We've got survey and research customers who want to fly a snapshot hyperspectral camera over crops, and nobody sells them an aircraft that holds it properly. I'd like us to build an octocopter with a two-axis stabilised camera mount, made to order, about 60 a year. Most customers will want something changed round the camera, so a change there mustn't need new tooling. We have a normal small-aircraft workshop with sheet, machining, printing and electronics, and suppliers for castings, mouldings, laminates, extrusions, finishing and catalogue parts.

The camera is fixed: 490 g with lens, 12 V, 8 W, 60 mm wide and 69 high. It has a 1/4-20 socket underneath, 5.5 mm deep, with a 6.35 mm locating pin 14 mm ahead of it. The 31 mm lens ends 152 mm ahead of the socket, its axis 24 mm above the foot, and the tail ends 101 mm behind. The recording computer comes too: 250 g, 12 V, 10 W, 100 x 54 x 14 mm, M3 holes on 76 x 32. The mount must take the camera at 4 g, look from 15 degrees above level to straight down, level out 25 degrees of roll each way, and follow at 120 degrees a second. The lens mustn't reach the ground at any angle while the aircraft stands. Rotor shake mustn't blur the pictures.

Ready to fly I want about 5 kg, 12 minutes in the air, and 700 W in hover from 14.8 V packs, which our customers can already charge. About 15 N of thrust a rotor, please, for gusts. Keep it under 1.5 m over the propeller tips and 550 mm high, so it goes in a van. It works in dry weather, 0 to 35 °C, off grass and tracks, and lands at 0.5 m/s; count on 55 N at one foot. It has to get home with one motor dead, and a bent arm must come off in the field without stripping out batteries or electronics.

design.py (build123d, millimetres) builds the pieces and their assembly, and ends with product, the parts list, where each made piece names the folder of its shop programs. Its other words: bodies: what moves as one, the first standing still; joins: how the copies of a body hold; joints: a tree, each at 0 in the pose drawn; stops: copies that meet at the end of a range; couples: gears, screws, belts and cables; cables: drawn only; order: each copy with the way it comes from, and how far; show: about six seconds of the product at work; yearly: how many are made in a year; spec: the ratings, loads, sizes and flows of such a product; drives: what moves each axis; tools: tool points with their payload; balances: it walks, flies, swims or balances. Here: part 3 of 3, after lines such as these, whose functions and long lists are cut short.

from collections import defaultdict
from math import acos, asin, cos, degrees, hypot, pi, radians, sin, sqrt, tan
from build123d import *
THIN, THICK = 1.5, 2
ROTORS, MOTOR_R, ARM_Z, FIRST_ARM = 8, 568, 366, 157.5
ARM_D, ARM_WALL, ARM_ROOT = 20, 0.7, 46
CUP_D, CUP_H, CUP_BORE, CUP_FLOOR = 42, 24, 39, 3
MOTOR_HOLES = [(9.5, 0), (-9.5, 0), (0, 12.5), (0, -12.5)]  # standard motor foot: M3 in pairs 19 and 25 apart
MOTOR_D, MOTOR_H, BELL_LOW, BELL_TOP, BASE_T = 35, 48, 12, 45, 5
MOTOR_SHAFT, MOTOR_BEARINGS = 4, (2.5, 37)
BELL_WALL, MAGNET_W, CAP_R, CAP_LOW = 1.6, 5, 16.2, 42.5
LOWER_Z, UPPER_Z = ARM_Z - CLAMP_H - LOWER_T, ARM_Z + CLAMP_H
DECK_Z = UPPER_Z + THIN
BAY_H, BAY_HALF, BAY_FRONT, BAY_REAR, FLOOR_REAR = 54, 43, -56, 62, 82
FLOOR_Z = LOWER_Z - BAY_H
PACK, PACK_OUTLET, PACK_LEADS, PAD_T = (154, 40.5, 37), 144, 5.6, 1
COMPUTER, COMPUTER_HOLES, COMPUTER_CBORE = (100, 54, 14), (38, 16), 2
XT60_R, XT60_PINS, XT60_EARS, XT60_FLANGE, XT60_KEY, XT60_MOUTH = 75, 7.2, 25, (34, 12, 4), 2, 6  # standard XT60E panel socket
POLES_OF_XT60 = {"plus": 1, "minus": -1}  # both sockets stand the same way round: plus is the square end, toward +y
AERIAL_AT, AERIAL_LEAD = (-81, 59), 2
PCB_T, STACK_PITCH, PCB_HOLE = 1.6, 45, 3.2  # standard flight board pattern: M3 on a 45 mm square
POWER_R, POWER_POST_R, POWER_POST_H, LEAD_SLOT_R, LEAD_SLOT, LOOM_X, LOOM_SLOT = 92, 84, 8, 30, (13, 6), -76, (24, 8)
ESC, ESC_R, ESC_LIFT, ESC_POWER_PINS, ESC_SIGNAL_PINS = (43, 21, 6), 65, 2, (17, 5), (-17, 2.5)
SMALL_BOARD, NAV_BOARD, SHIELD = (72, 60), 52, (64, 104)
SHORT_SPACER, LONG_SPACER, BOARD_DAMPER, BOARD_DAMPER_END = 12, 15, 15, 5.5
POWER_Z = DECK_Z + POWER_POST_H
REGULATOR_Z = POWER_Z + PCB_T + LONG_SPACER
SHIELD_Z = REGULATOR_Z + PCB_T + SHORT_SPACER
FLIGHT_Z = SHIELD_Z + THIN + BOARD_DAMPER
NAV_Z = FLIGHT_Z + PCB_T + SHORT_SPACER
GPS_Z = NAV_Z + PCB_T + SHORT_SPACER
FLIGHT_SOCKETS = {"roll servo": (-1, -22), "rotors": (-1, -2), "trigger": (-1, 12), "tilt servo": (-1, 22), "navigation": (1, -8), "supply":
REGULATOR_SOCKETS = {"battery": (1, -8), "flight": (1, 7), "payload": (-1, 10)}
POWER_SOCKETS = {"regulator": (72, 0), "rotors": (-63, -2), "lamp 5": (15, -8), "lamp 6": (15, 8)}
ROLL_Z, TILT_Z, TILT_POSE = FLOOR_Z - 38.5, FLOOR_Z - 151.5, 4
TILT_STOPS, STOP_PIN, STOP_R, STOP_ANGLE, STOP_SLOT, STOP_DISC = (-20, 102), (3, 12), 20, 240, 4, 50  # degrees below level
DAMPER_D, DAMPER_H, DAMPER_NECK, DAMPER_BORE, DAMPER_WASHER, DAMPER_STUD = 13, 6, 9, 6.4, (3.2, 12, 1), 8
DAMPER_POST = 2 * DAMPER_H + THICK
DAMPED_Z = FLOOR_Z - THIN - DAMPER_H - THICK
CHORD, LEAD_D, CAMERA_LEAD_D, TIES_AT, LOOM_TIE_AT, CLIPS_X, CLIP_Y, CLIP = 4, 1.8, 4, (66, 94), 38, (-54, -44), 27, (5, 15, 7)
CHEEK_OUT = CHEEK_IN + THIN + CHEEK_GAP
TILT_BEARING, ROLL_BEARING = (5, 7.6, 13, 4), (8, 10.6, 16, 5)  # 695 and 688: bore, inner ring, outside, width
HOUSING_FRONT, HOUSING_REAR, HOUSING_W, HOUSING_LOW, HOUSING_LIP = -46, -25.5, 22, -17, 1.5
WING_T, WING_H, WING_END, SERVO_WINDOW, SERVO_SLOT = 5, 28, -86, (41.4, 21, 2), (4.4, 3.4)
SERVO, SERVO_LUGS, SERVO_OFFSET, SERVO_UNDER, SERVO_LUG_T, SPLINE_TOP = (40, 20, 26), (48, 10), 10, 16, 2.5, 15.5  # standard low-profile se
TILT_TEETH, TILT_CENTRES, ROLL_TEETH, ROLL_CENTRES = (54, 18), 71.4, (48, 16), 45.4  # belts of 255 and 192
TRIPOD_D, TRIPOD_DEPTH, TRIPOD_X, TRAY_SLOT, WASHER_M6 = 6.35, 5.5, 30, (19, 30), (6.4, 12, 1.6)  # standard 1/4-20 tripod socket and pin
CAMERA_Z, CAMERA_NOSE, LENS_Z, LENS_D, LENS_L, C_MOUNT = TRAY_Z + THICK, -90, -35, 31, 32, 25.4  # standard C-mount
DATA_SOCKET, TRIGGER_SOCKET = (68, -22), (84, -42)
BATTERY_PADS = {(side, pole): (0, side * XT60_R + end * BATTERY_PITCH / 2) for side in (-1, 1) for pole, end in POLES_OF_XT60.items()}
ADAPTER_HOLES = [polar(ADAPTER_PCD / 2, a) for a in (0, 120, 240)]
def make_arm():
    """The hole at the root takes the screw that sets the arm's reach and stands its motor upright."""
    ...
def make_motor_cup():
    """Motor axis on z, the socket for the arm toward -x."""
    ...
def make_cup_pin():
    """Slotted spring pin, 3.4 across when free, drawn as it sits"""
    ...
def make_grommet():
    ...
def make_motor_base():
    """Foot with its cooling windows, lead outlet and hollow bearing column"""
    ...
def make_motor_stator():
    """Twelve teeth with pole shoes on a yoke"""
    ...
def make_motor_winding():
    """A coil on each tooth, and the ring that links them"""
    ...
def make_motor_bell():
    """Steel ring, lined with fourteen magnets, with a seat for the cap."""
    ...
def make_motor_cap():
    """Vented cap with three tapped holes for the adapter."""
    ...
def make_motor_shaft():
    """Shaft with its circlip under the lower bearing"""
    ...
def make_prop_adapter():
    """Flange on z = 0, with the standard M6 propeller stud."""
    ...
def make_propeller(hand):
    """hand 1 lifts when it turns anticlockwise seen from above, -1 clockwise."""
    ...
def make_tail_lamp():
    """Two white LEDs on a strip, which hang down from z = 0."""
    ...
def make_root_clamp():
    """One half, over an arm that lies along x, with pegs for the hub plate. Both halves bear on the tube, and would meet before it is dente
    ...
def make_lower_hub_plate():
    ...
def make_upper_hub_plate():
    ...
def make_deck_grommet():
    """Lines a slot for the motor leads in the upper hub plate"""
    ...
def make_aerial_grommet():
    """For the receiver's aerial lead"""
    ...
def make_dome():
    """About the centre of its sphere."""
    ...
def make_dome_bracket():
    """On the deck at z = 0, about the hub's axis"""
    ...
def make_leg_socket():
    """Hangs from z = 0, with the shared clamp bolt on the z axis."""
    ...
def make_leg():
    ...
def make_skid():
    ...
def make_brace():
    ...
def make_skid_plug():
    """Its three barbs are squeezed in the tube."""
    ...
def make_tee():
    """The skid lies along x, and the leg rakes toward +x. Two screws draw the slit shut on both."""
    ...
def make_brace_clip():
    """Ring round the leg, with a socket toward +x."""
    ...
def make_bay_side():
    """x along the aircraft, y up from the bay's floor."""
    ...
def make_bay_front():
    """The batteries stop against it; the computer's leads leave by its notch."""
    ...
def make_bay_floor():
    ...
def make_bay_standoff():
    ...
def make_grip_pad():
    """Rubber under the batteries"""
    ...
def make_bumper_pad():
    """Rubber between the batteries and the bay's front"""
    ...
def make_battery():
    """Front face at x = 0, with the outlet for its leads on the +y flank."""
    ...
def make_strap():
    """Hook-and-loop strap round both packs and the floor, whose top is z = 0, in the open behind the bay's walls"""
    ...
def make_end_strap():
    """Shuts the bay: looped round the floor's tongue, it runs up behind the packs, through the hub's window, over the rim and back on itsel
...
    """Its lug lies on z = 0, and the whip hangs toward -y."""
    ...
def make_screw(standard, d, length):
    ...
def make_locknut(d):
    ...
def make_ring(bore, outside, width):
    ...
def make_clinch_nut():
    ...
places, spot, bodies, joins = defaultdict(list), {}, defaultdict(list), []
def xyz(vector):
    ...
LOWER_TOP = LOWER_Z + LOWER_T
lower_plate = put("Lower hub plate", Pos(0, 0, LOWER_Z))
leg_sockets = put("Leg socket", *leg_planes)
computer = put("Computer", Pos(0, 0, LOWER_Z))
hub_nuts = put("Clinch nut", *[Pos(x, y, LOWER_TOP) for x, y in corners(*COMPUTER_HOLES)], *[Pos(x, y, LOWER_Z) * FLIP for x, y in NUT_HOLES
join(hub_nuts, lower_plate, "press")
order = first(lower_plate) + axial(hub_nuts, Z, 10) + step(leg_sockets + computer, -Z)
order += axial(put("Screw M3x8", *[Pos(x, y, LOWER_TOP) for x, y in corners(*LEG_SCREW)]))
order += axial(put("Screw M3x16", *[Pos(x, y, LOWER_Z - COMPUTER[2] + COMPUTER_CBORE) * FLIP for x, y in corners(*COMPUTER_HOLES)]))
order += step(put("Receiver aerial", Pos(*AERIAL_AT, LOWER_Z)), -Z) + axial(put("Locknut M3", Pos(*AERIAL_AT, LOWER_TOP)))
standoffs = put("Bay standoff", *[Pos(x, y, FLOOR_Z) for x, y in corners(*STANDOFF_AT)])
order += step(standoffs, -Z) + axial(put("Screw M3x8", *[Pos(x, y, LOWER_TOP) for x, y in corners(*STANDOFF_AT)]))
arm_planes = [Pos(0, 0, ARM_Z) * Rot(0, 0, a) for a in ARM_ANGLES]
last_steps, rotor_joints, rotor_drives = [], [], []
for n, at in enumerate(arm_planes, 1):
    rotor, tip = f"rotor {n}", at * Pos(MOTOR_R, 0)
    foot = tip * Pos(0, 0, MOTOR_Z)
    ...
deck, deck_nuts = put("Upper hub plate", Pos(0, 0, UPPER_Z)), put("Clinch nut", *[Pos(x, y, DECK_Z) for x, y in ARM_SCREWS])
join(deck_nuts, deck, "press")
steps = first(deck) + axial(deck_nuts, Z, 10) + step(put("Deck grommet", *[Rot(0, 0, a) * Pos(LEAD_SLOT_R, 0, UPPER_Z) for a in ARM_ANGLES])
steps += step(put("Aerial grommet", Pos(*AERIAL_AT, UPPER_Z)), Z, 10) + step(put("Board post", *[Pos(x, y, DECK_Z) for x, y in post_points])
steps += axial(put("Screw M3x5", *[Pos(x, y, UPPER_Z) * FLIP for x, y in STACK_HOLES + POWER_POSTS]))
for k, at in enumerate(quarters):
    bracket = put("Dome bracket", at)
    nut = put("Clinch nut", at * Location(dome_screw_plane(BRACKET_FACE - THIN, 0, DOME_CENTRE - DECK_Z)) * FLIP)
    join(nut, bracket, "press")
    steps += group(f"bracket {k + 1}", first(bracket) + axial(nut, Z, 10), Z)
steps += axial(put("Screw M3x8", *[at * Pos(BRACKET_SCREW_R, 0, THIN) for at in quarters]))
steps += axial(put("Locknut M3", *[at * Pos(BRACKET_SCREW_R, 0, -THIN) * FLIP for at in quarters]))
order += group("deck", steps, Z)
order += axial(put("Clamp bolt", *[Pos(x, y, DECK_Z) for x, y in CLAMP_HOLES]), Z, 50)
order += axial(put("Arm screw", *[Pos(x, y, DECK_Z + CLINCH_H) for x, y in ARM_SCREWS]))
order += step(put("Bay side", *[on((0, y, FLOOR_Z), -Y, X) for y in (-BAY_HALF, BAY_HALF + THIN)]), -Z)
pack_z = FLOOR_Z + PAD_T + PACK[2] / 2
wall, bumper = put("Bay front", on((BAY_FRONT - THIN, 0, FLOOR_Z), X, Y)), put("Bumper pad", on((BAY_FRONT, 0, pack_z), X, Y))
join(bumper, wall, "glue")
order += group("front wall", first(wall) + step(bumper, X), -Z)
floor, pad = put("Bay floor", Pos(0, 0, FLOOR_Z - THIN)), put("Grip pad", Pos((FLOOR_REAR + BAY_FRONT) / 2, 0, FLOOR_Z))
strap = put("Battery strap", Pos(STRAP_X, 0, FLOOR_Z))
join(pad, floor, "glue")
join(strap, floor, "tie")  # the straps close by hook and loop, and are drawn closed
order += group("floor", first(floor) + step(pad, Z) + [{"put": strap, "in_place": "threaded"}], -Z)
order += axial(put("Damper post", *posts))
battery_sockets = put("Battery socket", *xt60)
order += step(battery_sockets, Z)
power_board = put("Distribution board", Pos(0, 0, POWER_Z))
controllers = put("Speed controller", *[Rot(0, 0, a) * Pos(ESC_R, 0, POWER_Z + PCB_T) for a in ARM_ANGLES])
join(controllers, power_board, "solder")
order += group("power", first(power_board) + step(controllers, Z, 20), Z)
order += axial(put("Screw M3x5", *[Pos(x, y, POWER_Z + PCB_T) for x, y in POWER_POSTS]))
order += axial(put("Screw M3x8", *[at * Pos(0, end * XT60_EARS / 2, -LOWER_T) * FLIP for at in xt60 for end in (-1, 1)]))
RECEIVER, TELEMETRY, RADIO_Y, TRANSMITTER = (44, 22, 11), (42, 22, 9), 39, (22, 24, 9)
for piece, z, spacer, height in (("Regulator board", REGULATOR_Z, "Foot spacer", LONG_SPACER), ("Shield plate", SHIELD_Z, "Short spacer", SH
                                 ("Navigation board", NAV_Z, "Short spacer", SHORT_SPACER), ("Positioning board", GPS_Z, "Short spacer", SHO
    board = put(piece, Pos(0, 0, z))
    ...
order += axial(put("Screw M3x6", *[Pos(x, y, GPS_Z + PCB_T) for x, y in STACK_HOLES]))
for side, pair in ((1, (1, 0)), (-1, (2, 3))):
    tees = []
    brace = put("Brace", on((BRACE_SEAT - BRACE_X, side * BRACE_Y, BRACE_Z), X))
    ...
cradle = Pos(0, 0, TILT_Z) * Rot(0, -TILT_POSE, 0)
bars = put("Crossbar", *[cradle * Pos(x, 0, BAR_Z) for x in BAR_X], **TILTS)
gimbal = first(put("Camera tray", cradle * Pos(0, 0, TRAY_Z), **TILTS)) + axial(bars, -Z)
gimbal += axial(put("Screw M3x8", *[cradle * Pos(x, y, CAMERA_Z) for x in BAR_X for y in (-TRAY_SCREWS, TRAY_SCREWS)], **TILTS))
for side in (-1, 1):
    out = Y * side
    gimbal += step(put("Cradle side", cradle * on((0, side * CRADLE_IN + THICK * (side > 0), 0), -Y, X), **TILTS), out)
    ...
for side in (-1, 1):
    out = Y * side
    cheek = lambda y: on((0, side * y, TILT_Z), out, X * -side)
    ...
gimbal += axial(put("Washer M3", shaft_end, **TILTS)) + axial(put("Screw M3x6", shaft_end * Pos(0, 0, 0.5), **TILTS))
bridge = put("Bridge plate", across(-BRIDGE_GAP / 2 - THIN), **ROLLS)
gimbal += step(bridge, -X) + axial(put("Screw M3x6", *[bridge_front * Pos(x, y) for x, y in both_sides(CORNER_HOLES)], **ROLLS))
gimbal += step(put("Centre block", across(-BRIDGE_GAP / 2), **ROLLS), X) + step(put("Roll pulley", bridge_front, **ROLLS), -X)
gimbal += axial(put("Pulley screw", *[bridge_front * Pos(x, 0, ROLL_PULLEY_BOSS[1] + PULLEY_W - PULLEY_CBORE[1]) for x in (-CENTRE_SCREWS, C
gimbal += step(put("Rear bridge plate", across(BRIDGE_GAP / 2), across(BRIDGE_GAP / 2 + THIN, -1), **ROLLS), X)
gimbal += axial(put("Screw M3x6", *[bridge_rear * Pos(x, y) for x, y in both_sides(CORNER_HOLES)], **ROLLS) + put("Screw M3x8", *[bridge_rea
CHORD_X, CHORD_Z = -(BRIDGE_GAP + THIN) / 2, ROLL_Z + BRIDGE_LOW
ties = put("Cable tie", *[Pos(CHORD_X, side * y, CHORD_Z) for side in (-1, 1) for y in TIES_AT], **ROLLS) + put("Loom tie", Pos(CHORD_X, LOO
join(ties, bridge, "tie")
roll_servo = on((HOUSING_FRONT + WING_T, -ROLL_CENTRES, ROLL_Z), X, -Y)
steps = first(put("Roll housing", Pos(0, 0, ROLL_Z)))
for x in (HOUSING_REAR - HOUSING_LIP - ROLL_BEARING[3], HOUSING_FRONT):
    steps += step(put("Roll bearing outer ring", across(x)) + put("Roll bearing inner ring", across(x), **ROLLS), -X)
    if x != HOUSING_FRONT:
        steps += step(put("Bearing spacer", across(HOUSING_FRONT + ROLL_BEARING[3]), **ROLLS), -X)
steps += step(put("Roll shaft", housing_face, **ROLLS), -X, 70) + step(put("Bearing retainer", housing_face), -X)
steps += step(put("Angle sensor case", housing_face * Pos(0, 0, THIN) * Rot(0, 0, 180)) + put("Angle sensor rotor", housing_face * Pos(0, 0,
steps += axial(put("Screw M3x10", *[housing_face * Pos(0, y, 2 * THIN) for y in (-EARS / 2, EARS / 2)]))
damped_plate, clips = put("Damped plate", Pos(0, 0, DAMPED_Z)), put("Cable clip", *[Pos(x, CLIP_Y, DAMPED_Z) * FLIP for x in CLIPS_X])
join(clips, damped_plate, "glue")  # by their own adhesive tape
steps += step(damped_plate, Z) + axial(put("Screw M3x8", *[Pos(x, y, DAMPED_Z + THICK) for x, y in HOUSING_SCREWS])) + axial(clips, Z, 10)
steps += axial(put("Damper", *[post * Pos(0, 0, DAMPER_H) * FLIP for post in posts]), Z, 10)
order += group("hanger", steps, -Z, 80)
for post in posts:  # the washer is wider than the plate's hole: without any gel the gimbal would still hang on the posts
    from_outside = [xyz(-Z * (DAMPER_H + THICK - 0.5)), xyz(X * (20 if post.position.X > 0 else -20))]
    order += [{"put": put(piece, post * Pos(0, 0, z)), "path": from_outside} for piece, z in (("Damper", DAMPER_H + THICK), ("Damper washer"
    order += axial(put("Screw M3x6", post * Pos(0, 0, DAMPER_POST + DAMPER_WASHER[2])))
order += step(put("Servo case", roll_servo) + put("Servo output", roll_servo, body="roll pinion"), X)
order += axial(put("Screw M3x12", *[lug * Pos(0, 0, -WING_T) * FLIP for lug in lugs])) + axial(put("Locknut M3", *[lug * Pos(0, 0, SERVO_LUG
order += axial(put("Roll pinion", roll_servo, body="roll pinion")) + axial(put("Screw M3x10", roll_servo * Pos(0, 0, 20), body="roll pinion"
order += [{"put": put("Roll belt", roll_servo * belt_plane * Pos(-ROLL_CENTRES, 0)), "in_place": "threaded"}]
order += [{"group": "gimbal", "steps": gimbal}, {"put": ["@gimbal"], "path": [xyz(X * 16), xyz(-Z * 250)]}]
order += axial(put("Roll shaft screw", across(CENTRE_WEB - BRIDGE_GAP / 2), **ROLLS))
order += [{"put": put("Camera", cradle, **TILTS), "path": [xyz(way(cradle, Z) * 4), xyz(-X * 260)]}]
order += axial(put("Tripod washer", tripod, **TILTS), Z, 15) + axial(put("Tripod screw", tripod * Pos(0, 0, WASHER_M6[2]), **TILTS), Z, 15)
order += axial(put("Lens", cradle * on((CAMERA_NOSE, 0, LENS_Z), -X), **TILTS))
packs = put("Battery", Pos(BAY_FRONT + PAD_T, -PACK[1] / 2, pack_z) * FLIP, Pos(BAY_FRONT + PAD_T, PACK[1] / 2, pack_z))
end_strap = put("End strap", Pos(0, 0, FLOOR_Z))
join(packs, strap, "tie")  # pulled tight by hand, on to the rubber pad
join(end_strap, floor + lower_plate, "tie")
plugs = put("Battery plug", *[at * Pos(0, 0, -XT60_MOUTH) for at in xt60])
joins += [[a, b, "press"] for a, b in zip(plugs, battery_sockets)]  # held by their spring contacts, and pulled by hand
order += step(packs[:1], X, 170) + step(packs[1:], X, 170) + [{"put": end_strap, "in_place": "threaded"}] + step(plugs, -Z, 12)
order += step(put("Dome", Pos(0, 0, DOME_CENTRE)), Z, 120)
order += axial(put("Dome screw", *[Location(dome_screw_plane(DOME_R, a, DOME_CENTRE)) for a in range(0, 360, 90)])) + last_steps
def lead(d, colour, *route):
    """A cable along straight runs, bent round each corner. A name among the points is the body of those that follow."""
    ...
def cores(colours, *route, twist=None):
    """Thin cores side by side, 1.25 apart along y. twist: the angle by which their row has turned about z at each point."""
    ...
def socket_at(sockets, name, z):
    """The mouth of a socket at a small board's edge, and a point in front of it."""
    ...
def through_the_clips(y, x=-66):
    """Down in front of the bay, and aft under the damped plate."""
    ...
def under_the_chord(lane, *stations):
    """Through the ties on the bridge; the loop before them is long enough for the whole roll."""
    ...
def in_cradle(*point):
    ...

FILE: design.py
# Rails
#     every branch is fused there: 30 A for each rotor, 8 A for the regulators' lead (4.1 A at most), 0.5 A for the lamps; the flight board watches the voltage
#   12 V 2.5 A from the regulator board, by a converter for 9 to 36 V, behind 4 A: computer, and through it camera and video transmitter
#   6 V 3 A from the regulator board, behind 3 A: both servos, on a track of their own across the flight board
#   5 V 1 A from the regulator board, behind 1.5 A: flight board, navigation, positioning, receiver, telemetry; it doesn't leave the dome
# Loads
#   rotors 1 to 8: a 30 A speed controller each, on a pulse line of its own behind 2k2; three leads of 1.5 mm2 inside the arm; a rotor stops when its pulses do
#   roll and tilt servos: flight board outputs behind 1k, three-core leads; each angle sensor goes to its own servo's feedback input, 0.08 degrees a count
#   camera: power and data from the computer, trigger from the flight board behind 1k; tail lamps: 14.8 V from the distribution board
#   stop: the pilot disarms by radio, through the receiver
# A lead of several cores in one sheath is one cable, and its plugs are left out
cables = []
BOARD_TOP, LANE_Z, BAY_FACE = POWER_Z + PCB_T, DAMPED_Z - CLIP[2] / 2, -COMPUTER[0] / 2
for n, at in enumerate(arm_planes, 1):
    in_arm = lambda *points: [(at * Pos(*p)).position for p in points]
    esc_z = BOARD_TOP + ESC_LIFT + PCB_T + 2 - ARM_Z
    for colour, (y, z), lane in (("red", (-3.4, -2.8), -3.6), ("yellow", (-3.4, 0.1), -0.7), ("blue", (3.4, -0.5), 2.4)):
        cables.append(lead(2.8, colour, *in_arm((MOTOR_R - 15, y, z), (ARM_ROOT, y, z), (LEAD_SLOT_R, lane, z), (LEAD_SLOT_R, lane, esc_z), (ESC_R - ESC[0] / 2, lane, esc_z))))
    if n in (5, 6):
        x, y = POWER_SOCKETS[f"lamp {n}"]
        cables.append(lead(1.2, "black", *in_arm((MOTOR_R - 8, 8, -CUP_H / 2), (MOTOR_R - 8, 8, -2.2), (MOTOR_R - 15.5, 6.8, -2.6), (MOTOR_R - 20.5, 3.6, -4.3), (ARM_ROOT, 3.6, -4.3),
                                                 (LEAD_SLOT_R, 4.8, -4.3), (LEAD_SLOT_R, 4.8, esc_z + 5)), (x, y, ARM_Z + esc_z + 5), (x, y, BOARD_TOP)))
for side in (-1, 1):
    for pole, colour in (("plus", "red"), ("minus", "black")):
        end, pad = POLES_OF_XT60[pole], BATTERY_PADS[side, pole]
        y = side * XT60_R + end * XT60_PINS / 2
        cables.append(lead(4.5, colour, (0, y, LOWER_TOP + 13), (0, y, LOWER_TOP + 18), (*pad, POWER_Z - 5.5), (*pad, POWER_Z)))
        outlet = Vector(BAY_FRONT + PAD_T + PACK_OUTLET, side * (PACK[1] + 4), pack_z + side * end * PACK_LEADS / 2)  # the port pack lies on its back
        cables.append(lead(4.5, "red", outlet, (22, y - side * 3, LOWER_TOP - 10.5), (9, y, LOWER_TOP - 10.5)))  # both poles in red sleeving

flight = lambda name: socket_at(FLIGHT_SOCKETS, name, FLIGHT_Z)
regulator = lambda name: socket_at(REGULATOR_SOCKETS, name, REGULATOR_Z)
flight_z, regulator_z, nav_z, gps_z, radio_z = (z + PCB_T + 1.5 for z in (FLIGHT_Z, REGULATOR_Z, NAV_Z, GPS_Z, SHIELD_Z + 3))
nav_edge, port_z, SERIAL = NAV_BOARD / 2, LOWER_Z - 10.5, ("red", "yellow", "green", "black")
down_the_front = lambda name, y: [*flight(name), (LOOM_X, y, flight_z), (LOOM_X, y, LOWER_Z - 21.5)]
HALF_TURN, TWIST_FROM, TWIST_RISE = (0, 45, 90, 135, 180), 8, 28
rotor_riser = [(*POWER_SOCKETS["rotors"], z) for z in (BOARD_TOP, *[BOARD_TOP + TWIST_FROM + TWIST_RISE * angle / 180 for angle in HALF_TURN], flight_z - 8)]
servo_back, tie_end = HOUSING_FRONT + WING_T - SERVO_UNDER, TIES_AT[1] + 12
cables += [
    lead(3, "red", (*POWER_SOCKETS["regulator"], BOARD_TOP), (*POWER_SOCKETS["regulator"], regulator_z), *regulator("battery")[::-1]),
    # Ground, pulses 1 to 8 and pack voltage, pin to pin: the two sockets have pin 1 at opposite ends, so the lead takes a half turn on its way up
    *cores(("black", *["white"] * ROTORS, "yellow"), *rotor_riser, *flight("rotors")[::-1], twist=(0, *HALF_TURN, 180, 180, 180)),
    lead(3, "red", *regulator("flight"), *flight("supply")[::-1]),
    *cores(SERIAL, *flight("navigation"), (50, -8, nav_z), (nav_edge, -8, nav_z)),
    *cores(SERIAL, (nav_edge, 8, nav_z), (36, 8, nav_z), (36, 8, gps_z), (nav_edge, 8, gps_z)),
    *cores(("red", "white", "black"), *flight("receiver"), (50, RADIO_Y, radio_z), (RECEIVER[0] / 2, RADIO_Y, radio_z)),
    *[lead(1, colour, (x, -nav_edge, nav_z), (x, -RADIO_Y, nav_z), (x, -RADIO_Y, SHIELD_Z + THIN + TELEMETRY[2])) for x, colour in zip((-1.9, -0.6, 0.6, 1.9), SERIAL)],
    lead(1.2, "black", (-RECEIVER[0] / 2, RADIO_Y, radio_z), (-66, 50, radio_z), (*AERIAL_AT, DECK_Z + 18), (*AERIAL_AT, LOWER_Z + 7)),
    lead(2.4, "red", *regulator("payload"), (LOOM_X, 9, regulator_z), (LOOM_X, 9, ARM_Z + 4), (LOOM_X, -2, port_z), (BAY_FACE, -2, port_z)),
    lead(LEAD_D, "black", *down_the_front("roll servo", -9), (-68, -9, FLOOR_Z - THIN), (-68, -52, ROLL_Z + 5), (servo_back, -52, ROLL_Z + 5)),
    lead(LEAD_D, "black", (servo_back, -42, ROLL_Z - 4), (-66, -42, ROLL_Z - 4), (-66, -9, ROLL_Z), (HOUSING_FRONT - THIN - 4, -9, ROLL_Z)),
    lead(LEAD_D, "black", *down_the_front("tilt servo", 5), *through_the_clips(26.5), (-36, 34, ROLL_Z - 7), (-26, 40, ROLL_Z - 29), *under_the_chord(1, 54, tie_end), (-5, 114, CHORD_Z), (-5, 120, ROLL_Z + 4), (-5, 148, ROLL_Z + 4),
         (-5, 158, ROLL_Z - 13), (-5, 153, ROLL_Z - 23), (-5, 153, TILT_Z + TILT_CENTRES + 10)),
    lead(LEAD_D, "black", "roll frame", (-SERVO[1] / 2, 153, TILT_Z + 76), (-18, 153, TILT_Z + 76), (-12, 161, TILT_Z + 44), (-9, 161, TILT_Z), (-9, CHEEK_OUT + THIN + 4, TILT_Z)),
    lead(LEAD_D, "black", *down_the_front("trigger", 2), *through_the_clips(24), (-26, 44, ROLL_Z - 3), (-22, 62, ROLL_Z - 21), *under_the_chord(1, 50, -tie_end), (-4, -113, CHORD_Z), (7, -120, ROLL_Z + 4), (8, -152, ROLL_Z + 4),
         (8, -158, ROLL_Z - 19), (8, -160, TILT_Z + 6), "cradle", in_cradle(44, -146, -22), in_cradle(68, -116, -58), in_cradle(TRIGGER_SOCKET[0], -50, TRIGGER_SOCKET[1]), in_cradle(TRIGGER_SOCKET[0], -30, TRIGGER_SOCKET[1])),
    lead(LEAD_D, "black", (BAY_FACE, 12, port_z), (-64, 12, port_z), *through_the_clips(21.8, -64), (-29, 42, ROLL_Z - 3), (-25, 62, ROLL_Z - 24), *under_the_chord(-1, 50, -tie_end),
         (-16, -122, ROLL_Z - 32), (-17, -125, TILT_Z + 44), (-22, -137, TILT_Z + 29), (-TRANSMITTER[0] / 2, -137, TILT_Z + 29)),

    lead(1.2, "black", "roll frame", (TRANSMITTER[0] / 2, -137, TILT_Z + 26), (18, -137, TILT_Z + 26), (16, -146.2, TILT_Z + 4), (12, -146.2, TILT_Z - 24), (3, -146.2, TILT_Z - 24)),
    lead(CAMERA_LEAD_D, "black", (BAY_FACE, 18, port_z), (-72, 18, port_z), (-72, 30.5, LANE_Z), (-26, 30.5, LANE_Z), (-33, 70, ROLL_Z - 3),
         "roll frame", *[(CHORD_X, y, CHORD_Z - LEAD_D - CAMERA_LEAD_D / 2) for y in (62, -16)], (-8, -72, ROLL_Z - 40), (-4, -112, TILT_Z + 49),
         "cradle", in_cradle(52, -100, 8), in_cradle(DATA_SOCKET[0], -58, DATA_SOCKET[1]), in_cradle(DATA_SOCKET[0], -32, DATA_SOCKET[1])),
]


def copies(piece, shape):
    return [place * shape for place in places[piece]]


if __name__ == "__main__":
    assembly = Compound(children=[
        *copies("Front arm", make_arm()),  # Front arm
        *copies("Arm", make_arm()),  # Arm
        *copies("Grommet", make_grommet()),  # Grommet
        *copies("Motor cup", make_motor_cup()),  # Motor cup
        *copies("Motor base", make_motor_base()),  # Motor base
        *copies("Motor stator", make_motor_stator()),  # Motor stator
        *copies("Motor winding", make_motor_winding()),  # Motor winding
        *copies("Motor bearing", make_ring(MOTOR_SHAFT, 9, 4)),  # Motor bearing
        *copies("Motor bell", make_motor_bell()),  # Motor bell
        *copies("Motor cap", make_motor_cap()),  # Motor cap
        *copies("Motor shaft", make_motor_shaft()),  # Motor shaft
        *copies("Prop adapter", make_prop_adapter()),  # Prop adapter
        *copies("Clockwise propeller", make_propeller(-1)),  # Clockwise propeller
        *copies("Anticlockwise propeller", make_propeller(1)),  # Anticlockwise propeller
        *copies("Tail lamp", make_tail_lamp()),  # Tail lamp
        *copies("Root clamp", make_root_clamp()),  # Root clamp
        *copies("Lower hub plate", make_lower_hub_plate()),  # Lower hub plate
        *copies("Upper hub plate", make_upper_hub_plate()),  # Upper hub plate
        *copies("Deck grommet", make_deck_grommet()),  # Deck grommet
        *copies("Aerial grommet", make_aerial_grommet()),  # Aerial grommet
        *copies("Dome", make_dome()),  # Dome
        *copies("Dome bracket", make_dome_bracket()),  # Dome bracket
        *copies("Leg socket", make_leg_socket()),  # Leg socket
        *copies("Leg", make_leg()),  # Leg
        *copies("Skid", make_skid()),  # Skid
        *copies("Skid plug", make_skid_plug()),  # Skid plug
        *copies("Tee", make_tee()),  # Tee
        *copies("Brace", make_brace()),  # Brace
        *copies("Brace clip", make_brace_clip()),  # Brace clip
        *copies("Bay side", make_bay_side()),  # Bay side
        *copies("Bay front", make_bay_front()),  # Bay front
        *copies("Bay floor", make_bay_floor()),  # Bay floor
        *copies("Bay standoff", make_bay_standoff()),  # Bay standoff
        *copies("Grip pad", make_grip_pad()),  # Grip pad
        *copies("Bumper pad", make_bumper_pad()),  # Bumper pad
        *copies("Battery", make_battery()),  # Battery
        *copies("Battery strap", make_strap()),  # Battery strap
        *copies("End strap", make_end_strap()),  # End strap
        *copies("Battery socket", make_battery_socket()),  # Battery socket
        *copies("Battery plug", make_battery_plug()),  # Battery plug
        *copies("Computer", make_computer()),  # Computer
        *copies("Receiver aerial", make_receiver_aerial()),  # Receiver aerial
        *copies("Distribution board", make_power_board()),  # Distribution board
        *copies("Speed controller", make_speed_controller()),  # Speed controller
        *copies("Regulator board", make_regulator_board()),  # Regulator board
        *copies("Payload converter", make_payload_converter()),  # Payload converter
        *copies("Shield plate", make_shield_plate()),  # Shield plate
        *copies("Flight board", make_flight_board()),  # Flight board
        *copies("Navigation board", make_navigation_board()),  # Navigation board
        *copies("Positioning board", make_positioning_board()),  # Positioning board
        *copies("Receiver", make_module(*RECEIVER)),  # Receiver
        *copies("Telemetry radio", make_module(*TELEMETRY)),  # Telemetry radio
        *copies("Board post", make_spacer(POWER_POST_H, 0)),  # Board post
        *copies("Foot spacer", make_spacer(LONG_SPACER, 5)),  # Foot spacer
        *copies("Board damper", make_board_damper()),  # Board damper
        *copies("Short spacer", make_spacer(SHORT_SPACER)),  # Short spacer
        *copies("Damper", make_damper()),  # Damper
        *copies("Damper post", make_spacer(DAMPER_POST, DAMPER_STUD)),  # Damper post
        *copies("Damper washer", make_ring(*DAMPER_WASHER)),  # Damper washer
        *copies("Damped plate", make_damped_plate()),  # Damped plate
        *copies("Roll housing", make_roll_housing()),  # Roll housing
        *copies("Roll bearing outer ring", make_ring(ROLL_BEARING[1] + 0.4, *ROLL_BEARING[2:])),  # Roll bearing outer ring
        *copies("Roll bearing inner ring", make_ring(*ROLL_BEARING[:2], ROLL_BEARING[3])),  # Roll bearing inner ring
        *copies("Bearing spacer", make_bearing_spacer()),  # Bearing spacer
        *copies("Bearing retainer", make_bearing_retainer()),  # Bearing retainer
        *copies("Roll shaft", make_roll_shaft()),  # Roll shaft
        *copies("Roll pulley", make_roll_pulley()),  # Roll pulley
        *copies("Roll pinion", make_pinion(ROLL_TEETH[1])),  # Roll pinion
        *copies("Roll belt", make_belt(ROLL_TEETH, ROLL_CENTRES)),  # Roll belt
        *copies("Centre block", make_centre_block()),  # Centre block
        *copies("Bridge plate", make_bridge_plate()),  # Bridge plate
        *copies("Rear bridge plate", make_rear_bridge_plate()),  # Rear bridge plate
        *copies("Corner block", make_corner_block()),  # Corner block
        *copies("Cheek plate", make_cheek_plate()),  # Cheek plate
        *copies("Stop cheek plate", make_stop_cheek_plate()),  # Stop cheek plate
        *copies("Servo cheek plate", make_servo_cheek_plate()),  # Servo cheek plate
        *copies("Bearing block", make_bearing_block()),  # Bearing block
        *copies("Tilt bearing outer ring", make_ring(TILT_BEARING[1] + 0.4, *TILT_BEARING[2:])),  # Tilt bearing outer ring
        *copies("Tilt bearing inner ring", make_ring(*TILT_BEARING[:2], TILT_BEARING[3])),  # Tilt bearing inner ring
        *copies("Tilt bearing spacer", make_tilt_bearing_spacer()),  # Tilt bearing spacer
        *copies("Tilt shaft", make_tilt_shaft()),  # Tilt shaft
        *copies("Sensor shaft", make_sensor_shaft()),  # Sensor shaft
        *copies("Tilt pulley", make_tilt_pulley()),  # Tilt pulley
        *copies("Stop pin", make_stop_pin()),  # Stop pin
        *copies("Tilt pinion", make_pinion(TILT_TEETH[1])),  # Tilt pinion
        *copies("Tilt belt", make_belt(TILT_TEETH, TILT_CENTRES)),  # Tilt belt
        *copies("Servo case", make_servo_case()),  # Servo case
        *copies("Servo output", make_servo_output()),  # Servo output
        *copies("Angle sensor case", make_sensor_case()),  # Angle sensor case
        *copies("Angle sensor rotor", make_sensor_rotor()),  # Angle sensor rotor
        *copies("Video transmitter", make_module(*TRANSMITTER)),  # Video transmitter
        *copies("Video aerial", make_video_aerial()),  # Video aerial
        *copies("Cable clip", make_cable_clip()),  # Cable clip
        *copies("Cable tie", make_cable_tie(2 * LEAD_D, LEAD_D)),  # Cable tie
        *copies("Loom tie", make_cable_tie(CAMERA_LEAD_D, LEAD_D + CAMERA_LEAD_D)),  # Loom tie
        *copies("Cradle side", make_cradle_side()),  # Cradle side
        *copies("Crossbar", make_crossbar()),  # Crossbar
        *copies("Camera tray", make_camera_tray()),  # Camera tray
        *copies("Camera", make_camera()),  # Camera
        *copies("Lens", make_lens()),  # Lens
        *copies("Tripod screw", make_screw("ISO4762", TRIPOD_D, 8)),  # Tripod screw
        *copies("Tripod washer", make_ring(*WASHER_M6)),  # Tripod washer
        *copies("Screw M3x5", make_screw("ISO7380", 3, 5)),  # Screw M3x5
        *copies("Screw M3x6", make_screw("ISO7380", 3, 6)),  # Screw M3x6
        *copies("Screw M3x8", make_screw("ISO7380", 3, 8)),  # Screw M3x8
        *copies("Screw M3x10", make_screw("ISO7380", 3, 10)),  # Screw M3x10
        *copies("Screw M3x12", make_screw("ISO7380", 3, 12)),  # Screw M3x12
        *copies("Screw M3x16", make_screw("ISO7380", 3, 16)),  # Screw M3x16
        *copies("Cup pin", make_cup_pin()),  # Cup pin
        *copies("Dome screw", make_screw("ISO7380", 3, 6)),  # Dome screw
        *copies("Motor screw", make_screw("ISO10642", 3, 8)),  # Motor screw
        *copies("Adapter screw", make_screw("ISO4762", 2.5, 10)),  # Adapter screw
        *copies("Clamp bolt", make_screw("ISO4762", 3, 35)),  # Clamp bolt
        *copies("Arm screw", make_screw("ISO7380", 3, 8)),  # Arm screw
        *copies("Leg bolt", make_screw("ISO7380", 2.5, 16)),  # Leg bolt
        *copies("Tee screw", make_screw("ISO7380", 2.5, 10)),  # Tee screw
        *copies("Pulley screw", make_screw("ISO4762", 3, 12)),  # Pulley screw
        *copies("Roll shaft screw", make_screw("ISO10642", 4, 12)),  # Roll shaft screw
        *copies("Locknut M2.5", make_locknut(2.5)),  # Locknut M2.5
        *copies("Locknut M3", make_locknut(3)),  # Locknut M3
        *copies("Prop nut", make_locknut(6)),  # Prop nut
        *copies("Prop washer", make_ring(*WASHER_M6)),  # Prop washer
        *copies("Washer M3", make_ring(3.2, 7, 0.5)),  # Washer M3
        *copies("Clinch nut", make_clinch_nut()),  # Clinch nut
    ])


def made(folder, material, finish, **more):
    return {"folder": folder, "material": material, "finish": finish, **more}


def unit(name, finish, grams, material=None, *threads):
    return {"bought": name, "finish": finish, "grams": grams, **({"material": material} if material else {}), **({"threads": list(threads)} if threads else {})}


def thread(d, start, end, male=False, pitch=None):
    return {"male": male, "d": d, "pitch": pitch or {2.5: 0.45, 3: 0.5, 4: 0.7, 6: 1}[d], "from": list(start), "to": list(end)}


def spacer_threads(height, stud, depth=7):
    return thread(3, (0, 0, height), (0, 0, height - depth)), thread(3, (0, 0, 0), (0, 0, -stud), True)


def black_screw(name):
    return {"bought": name, "finish": "blackened steel"}


ALU, STRONG_ALU, STEEL = "aluminium 6061-T6", "aluminium 7075-T6", "stainless steel 303"
BLACK, PLASTIC, ORANGE = "#17181a anodised aluminium", "black plastic", "#f2701a plastic"
MOTOR = "brushless outrunner motor 3548, 480 rpm/V, 14.8 V 300 W, 12 slots 14 poles"
SERVO_NAME = "low-profile digital servo, continuous, 12-bit input for an external potentiometer, 6 V 1.5 A, 0.5 N m running, 0.9 N m stalled"
SENSOR = "hollow-shaft potentiometer 5k, 340 degrees, D bore 4"

product = {
    "name": "Survey octocopter with hyperspectral camera gimbal",
    "yearly": 60,
    "pieces": {
        "Front arm": made("arm", ALU, "#f0421a paint"),
        "Arm": made("arm", ALU, "black paint"),
        "Motor cup": made("motor_cup", ALU, BLACK),
        "Prop adapter": made("prop_adapter", STRONG_ALU, "aluminium"),
        "Root clamp": made("root_clamp", "PA6-GF30", PLASTIC),
        "Lower hub plate": made("lower_hub_plate", ALU, BLACK),  # soft enough for its clinch nuts
        "Upper hub plate": made("upper_hub_plate", ALU, BLACK),
        "Dome": made("dome", "ASA", ORANGE),
        "Dome bracket": made("dome_bracket", "aluminium 5052-H32", "aluminium"),
        "Leg socket": made("leg_socket", ALU, BLACK),
        "Leg": made("leg", STRONG_ALU, BLACK),
        "Skid": made("skid", STRONG_ALU, BLACK),
        "Brace": made("brace", ALU, BLACK),
        "Tee": made("tee", "PA12", PLASTIC),
        "Brace clip": made("brace_clip", "PA12", PLASTIC),
        "Bay side": made("bay_side", ALU, BLACK),
        "Bay front": made("bay_front", ALU, BLACK),
        "Bay floor": made("bay_floor", ALU, BLACK),
        "Bay standoff": made("bay_standoff", ALU, BLACK),
        "Grip pad": made("grip_pad", "rubber EPDM", "black rubber"),
        "Bumper pad": made("bumper_pad", "rubber EPDM", "black rubber"),
        "Distribution board": made("power_board", "FR4", "#8c1c1c plastic"),
        "Regulator board": made("regulator_board", "FR4", "#8c1c1c plastic"),
        "Flight board": made("flight_board", "FR4", "#8c1c1c plastic"),
        "Shield plate": made("shield_plate", "phenolic laminate", PLASTIC),
        "Damped plate": made("damped_plate", ALU, BLACK),
        "Roll housing": made("roll_housing", ALU, BLACK),
        "Bearing retainer": made("bearing_retainer", ALU, BLACK),
        "Roll shaft": made("roll_shaft", STEEL, "stainless steel"),
        "Bearing spacer": made("bearing_spacer", ALU, "aluminium"),
        "Roll pulley": made("roll_pulley", ALU, BLACK),
        "Centre block": made("centre_block", ALU, BLACK),
        "Bridge plate": made("bridge_plate", ALU, BLACK),
        "Rear bridge plate": made("rear_bridge_plate", ALU, BLACK),
        "Corner block": made("corner_block", ALU, BLACK),
        "Cheek plate": made("cheek_plate", ALU, BLACK),
        "Stop cheek plate": made("stop_cheek_plate", ALU, BLACK),
        "Servo cheek plate": made("servo_cheek_plate", ALU, BLACK),
        "Bearing block": made("bearing_block", ALU, BLACK),
        "Tilt bearing spacer": made("tilt_bearing_spacer", ALU, "aluminium"),
        "Tilt shaft": made("tilt_shaft", STEEL, "stainless steel"),
        "Sensor shaft": made("sensor_shaft", STEEL, "stainless steel"),
        "Tilt pulley": made("tilt_pulley", ALU, BLACK),
        "Cradle side": made("cradle_side", ALU, BLACK),
        "Crossbar": made("crossbar", ALU, BLACK),
        "Camera tray": made("camera_tray", ALU, BLACK),

        "Motor base": unit(MOTOR, BLACK, 14, ALU, *[thread(3, (x, y, 0), (x, y, BASE_T)) for x, y in MOTOR_HOLES]),
        "Motor stator": unit(MOTOR, "steel", 36, "electrical steel M270-35A"),
        "Motor winding": unit(MOTOR, "copper", 20, "copper"),
        "Motor bearing": unit(MOTOR, "steel", 1, "bearing steel 100Cr6"),
        "Motor bell": {**unit(MOTOR, "black paint", 44, "mild steel S235"), "inside": "nickel"},
        "Motor cap": unit(MOTOR, "#d9b48a paint", 7, ALU, *[thread(2.5, (x, y, MOTOR_H), (x, y, CAP_LOW)) for x, y in ADAPTER_HOLES]),
        "Motor shaft": unit(MOTOR, "steel", 5, "stainless steel 420"),
        "Clockwise propeller": unit("fibre-filled nylon propeller 14 x 4.7 CW, bore 6", PLASTIC, 18, "PA6-GF30"),
        "Anticlockwise propeller": unit("fibre-filled nylon propeller 14 x 4.7 CCW, bore 6", PLASTIC, 18, "PA6-GF30"),
        "Grommet": unit("rubber cable bush 19 x 13 x 3", "black rubber", 0.4, "rubber"),
        "Deck grommet": unit("oval rubber grommet 13 x 6, for a panel of 1.5", "black rubber", 0.2, "rubber"),
        "Aerial grommet": unit("rubber grommet 2 x 4, for a panel of 1.5", "black rubber", 0.05, "rubber"),
        "Tail lamp": unit("self-adhesive twin LED lamp, white, 12 to 17 V 0.5 W", "white plastic", 1),
        "Skid plug": unit("barbed rubber tube plug for 8 x 1", "black rubber", 0.3, "rubber"),
        "Battery": unit("smart LiPo battery pack 4S 14.8 V 6000 mAh 25C, with cell monitor, charge protection and thermistor", "#aeaeb2 plastic", 575),
        "Battery strap": unit("hook-and-loop strap 16 x 300", "black fabric", 4, "fabric"),
        "End strap": unit("hook-and-loop strap 20 x 200, with a sewn eye", "black fabric", 3, "fabric"),
        "Battery socket": unit("XT60E-M panel socket 60 A, 180 A peak", PLASTIC, 6, "PA6", *[thread(3, (0, y, 0), (0, y, XT60_FLANGE[2])) for y in (-XT60_EARS / 2, XT60_EARS / 2)]),
        "Battery plug": unit("XT60 angled plug 60 A, 180 A peak", PLASTIC, 5, "PA6"),
        "Computer": unit("recording computer 12 V 10 W, Ethernet, video out", BLACK, 250, ALU),
        "Speed controller": unit("brushless speed controller 30 A, 3 to 4 cells, pulse input, MR30 motor socket", "#20242a plastic", 11),
        "Payload converter": unit("DC/DC converter module THN 30-2412WI, 9 to 36 V in, 12 V 2.5 A out, 2.5 W loss", "nickel", 16.5),
        "Navigation board": unit("navigation module with compass, 5 V 0.5 W", "#8c1c1c plastic", 14),
        "Positioning board": unit("GNSS receiver module with patch antenna, 5 V 0.3 W", "#c9a37c plastic", 24),
        "Receiver": unit("radio control receiver 2.4 GHz, 5 V 0.3 W", PLASTIC, 14),
        "Telemetry radio": unit("telemetry radio 868 MHz with chip aerial, 5 V 0.5 W", "#2850a0 plastic", 12),
        "Receiver aerial": unit("whip aerial 2.4 GHz, M3 stud", PLASTIC, 3, None, thread(3, (0, 0, 0), (0, 0, 7), True)),
        "Video transmitter": unit("video transmitter 5.8 GHz, 12 V 1 W", PLASTIC, 8),
        "Video aerial": unit("whip aerial 5.8 GHz, with lug", PLASTIC, 4),
        "Board post": unit("aluminium spacer M3 x 8, female", "aluminium", 0.4, ALU, thread(3, (0, 0, POWER_POST_H), (0, 0, 0))),
        "Foot spacer": unit("aluminium spacer M3 x 15, stud 5", "aluminium", 1, ALU, *spacer_threads(LONG_SPACER, 5)),
        "Board damper": unit("silicone gel board mount M3 x 15, male-female, with hexagon ends", "black rubber", 1.2, "silicone", *spacer_threads(BOARD_DAMPER, 6, BOARD_DAMPER_END)),
        "Short spacer": unit("aluminium spacer M3 x 12, stud 6", "aluminium", 0.8, ALU, *spacer_threads(SHORT_SPACER, 6)),
        "Damper": unit("silicone gel bush 13 x 6.4, neck 9", "black rubber", 0.7, "silicone"),
        "Damper post": unit("steel spacer M3 x 14, stud 8", "blackened steel", 2.9, "free-cutting steel 11SMnPb30", *spacer_threads(DAMPER_POST, DAMPER_STUD)),
        "Damper washer": unit("wide washer 3.2 x 12 x 1", "blackened steel", 0.8, "steel DC01"),
        "Servo case": unit(SERVO_NAME, PLASTIC, 42),
        "Servo output": unit(SERVO_NAME, "brass", 1.8, "brass C360", thread(3, (0, 0, SPLINE_TOP), (0, 0, 9))),
        "Tilt pinion": unit("3GT pulley 18 teeth, for 25T servo spline", "aluminium", 5, ALU),
        "Roll pinion": unit("3GT pulley 16 teeth, for 25T servo spline", "aluminium", 4, ALU),
        "Tilt belt": unit("toothed belt 3GT 255 x 6", "black rubber", 3.8, "rubber"),
        "Roll belt": unit("toothed belt 3GT 192 x 6", "black rubber", 2.9, "rubber"),
        "Cable clip": unit("self-adhesive cable clip 13 x 5", PLASTIC, 0.2, "PA6"),
        "Cable tie": unit("cable tie 2.5 x 100", PLASTIC, 0.1, "PA6"),
        "Loom tie": unit("cable tie 2.5 x 140", PLASTIC, 0.2, "PA6"),
        "Angle sensor case": unit(SENSOR, PLASTIC, 3),
        "Angle sensor rotor": unit(SENSOR, "white plastic", 0.3),
        "Camera": unit("hyperspectral snapshot camera 450 to 950 nm, 12 V 8 W", "white plastic", 430, None, thread(TRIPOD_D, (TRIPOD_X, 0, CAMERA_Z), (TRIPOD_X, 0, CAMERA_Z + TRIPOD_DEPTH), pitch=1.27),
                       thread(C_MOUNT, (CAMERA_NOSE, 0, LENS_Z), (CAMERA_NOSE + 6, 0, LENS_Z), pitch=0.794)),
        "Lens": unit("C-mount lens 16 mm", BLACK, 60, ALU, thread(C_MOUNT, (0, 0, 0), (0, 0, -4), True, 0.794)),
        "Tripod screw": unit("camera screw 1/4-20 x 8", "steel", 4, "stainless steel 304", thread(TRIPOD_D, (0, 0, 0), (0, 0, -8), True, 1.27)),
        "Tripod washer": black_screw("ISO7089 M6"),
        "Stop pin": {"bought": "ISO2338 3x12"},
        "Tilt bearing outer ring": {"bought": "BEARING 695"},
        "Tilt bearing inner ring": {"bought": "BEARING 695"},
        "Roll bearing outer ring": {"bought": "BEARING 688"},
        "Roll bearing inner ring": {"bought": "BEARING 688"},
        # Every screw and stud that has no locknut is set with medium-strength thread locker, which isn't drawn
        "Screw M3x5": black_screw("ISO7380 M3x5"),
        "Screw M3x6": black_screw("ISO7380 M3x6"),
        "Screw M3x8": black_screw("ISO7380 M3x8"),
        "Screw M3x10": black_screw("ISO7380 M3x10"),
        "Screw M3x12": black_screw("ISO7380 M3x12"),
        "Screw M3x16": black_screw("ISO7380 M3x16"),
        "Cup pin": unit("spring pin ISO 8752 3 x 24", "blackened steel", 0.8, "spring steel"),
        "Dome screw": {"bought": "ISO7380 M3x6", "finish": "#f2701a paint"},
        "Motor screw": black_screw("ISO10642 M3x8"),
        "Adapter screw": {"bought": "ISO4762 M2.5x10"},
        "Clamp bolt": black_screw("ISO4762 M3x35"),
        "Arm screw": black_screw("ISO7380 M3x8"),
        "Leg bolt": black_screw("ISO7380 M2.5x16"),
        "Tee screw": black_screw("ISO7380 M2.5x10"),
        "Pulley screw": black_screw("ISO4762 M3x12"),
        "Roll shaft screw": black_screw("ISO10642 M4x12"),
        "Locknut M2.5": black_screw("ISO10511 M2.5"),
        "Locknut M3": black_screw("ISO10511 M3"),
        "Prop nut": {"bought": "ISO7040 M6"},
        "Prop washer": {"bought": "ISO7089 M6"},
        "Washer M3": {"bought": "ISO7089 M3"},
        "Clinch nut": {"bought": "CLINCH M3"},
    },
    "bodies": bodies,
    "joins": joins,
    "joints": rotor_joints + [
        {"name": "roll", "type": "hinge", "on": "frame", "moves": "roll frame", "at": [HOUSING_REAR, 0, ROLL_Z], "axis": [1, 0, 0], "range": [-30, 30]},
        # The lens clears the ground at every tilt. Against grass and stones, the flight board levels the camera under 3 m, on a low battery and when the radio fails
        {"name": "tilt", "type": "hinge", "on": "roll frame", "moves": "cradle", "at": [0, 0, TILT_Z], "axis": [0, -1, 0], "range": [end - TILT_POSE for end in TILT_STOPS]},
        {"name": "roll pinion", "type": "hinge", "on": "frame", "moves": "roll pinion", "at": xyz((roll_servo * Pos(0, 0, 10)).position), "axis": [1, 0, 0]},
        {"name": "tilt pinion", "type": "hinge", "on": "roll frame", "moves": "tilt pinion", "at": xyz((tilt_servo * Pos(0, 0, 10)).position), "axis": [0, -1, 0]},
    ],
    "stops": [{"joint": "tilt", "at": end - TILT_POSE, "between": ["Stop pin-1", "Stop cheek plate-1"]} for end in TILT_STOPS],
    "couples": [
        {"follows": "roll pinion", "drive": "roll", "between": ["Roll pinion-1", "Roll pulley-1"], "belt": "Roll belt-1"},
        {"follows": "tilt pinion", "drive": "tilt", "between": ["Tilt pinion-1", "Tilt pulley-1"], "belt": "Tilt belt-1"},
    ],
    # Servos: 0.5 N m running, 500 degrees a second, through belts of 3 to 1; a stalled servo pulls 118 N, and the belts are rated for 120
    "drives": rotor_drives + [
        {"joint": "roll", "by": ["Servo case-2", "Servo output-2"], "rated": 1.4, "peak": 2, "speed": 160},
        {"joint": "tilt", "by": ["Servo case-1", "Servo output-1"], "rated": 1.4, "peak": 2, "speed": 160},
    ],
    "tools": [{"on": "Camera tray-1", "at": xyz((cradle * Pos(TRIPOD_X, 0, LENS_Z)).position), "payload_kg": 0.49}],
    "balances": True,
    "cables": cables,
    "order": order,
    "show": [{"move": {**{f"rotor {n}": 720 * k for n in range(1, ROTORS + 1)}, "roll": roll, "tilt": tilt}, "seconds": 1.2, "steady": True}
             for k, (roll, tilt) in enumerate([(0, -18), (18, 30), (-18, 30), (0, 100 - TILT_POSE), (0, 0)], 1)],
    "spec": {"grams": 4985, "volts": 14.8, "watts": 700, "run_hours": 0.2,
             "loads": [{"on": "Motor cup-1", "newtons": 15, "way": [0, 0, 1]},  # full thrust
                       {"on": "Camera tray-1", "newtons": 20},  # the camera at 4 g
                       {"on": "Tee-1", "newtons": 55, "way": [0, 0, 1]}]},  # one leg's share of a landing at 0.5 m/s
}
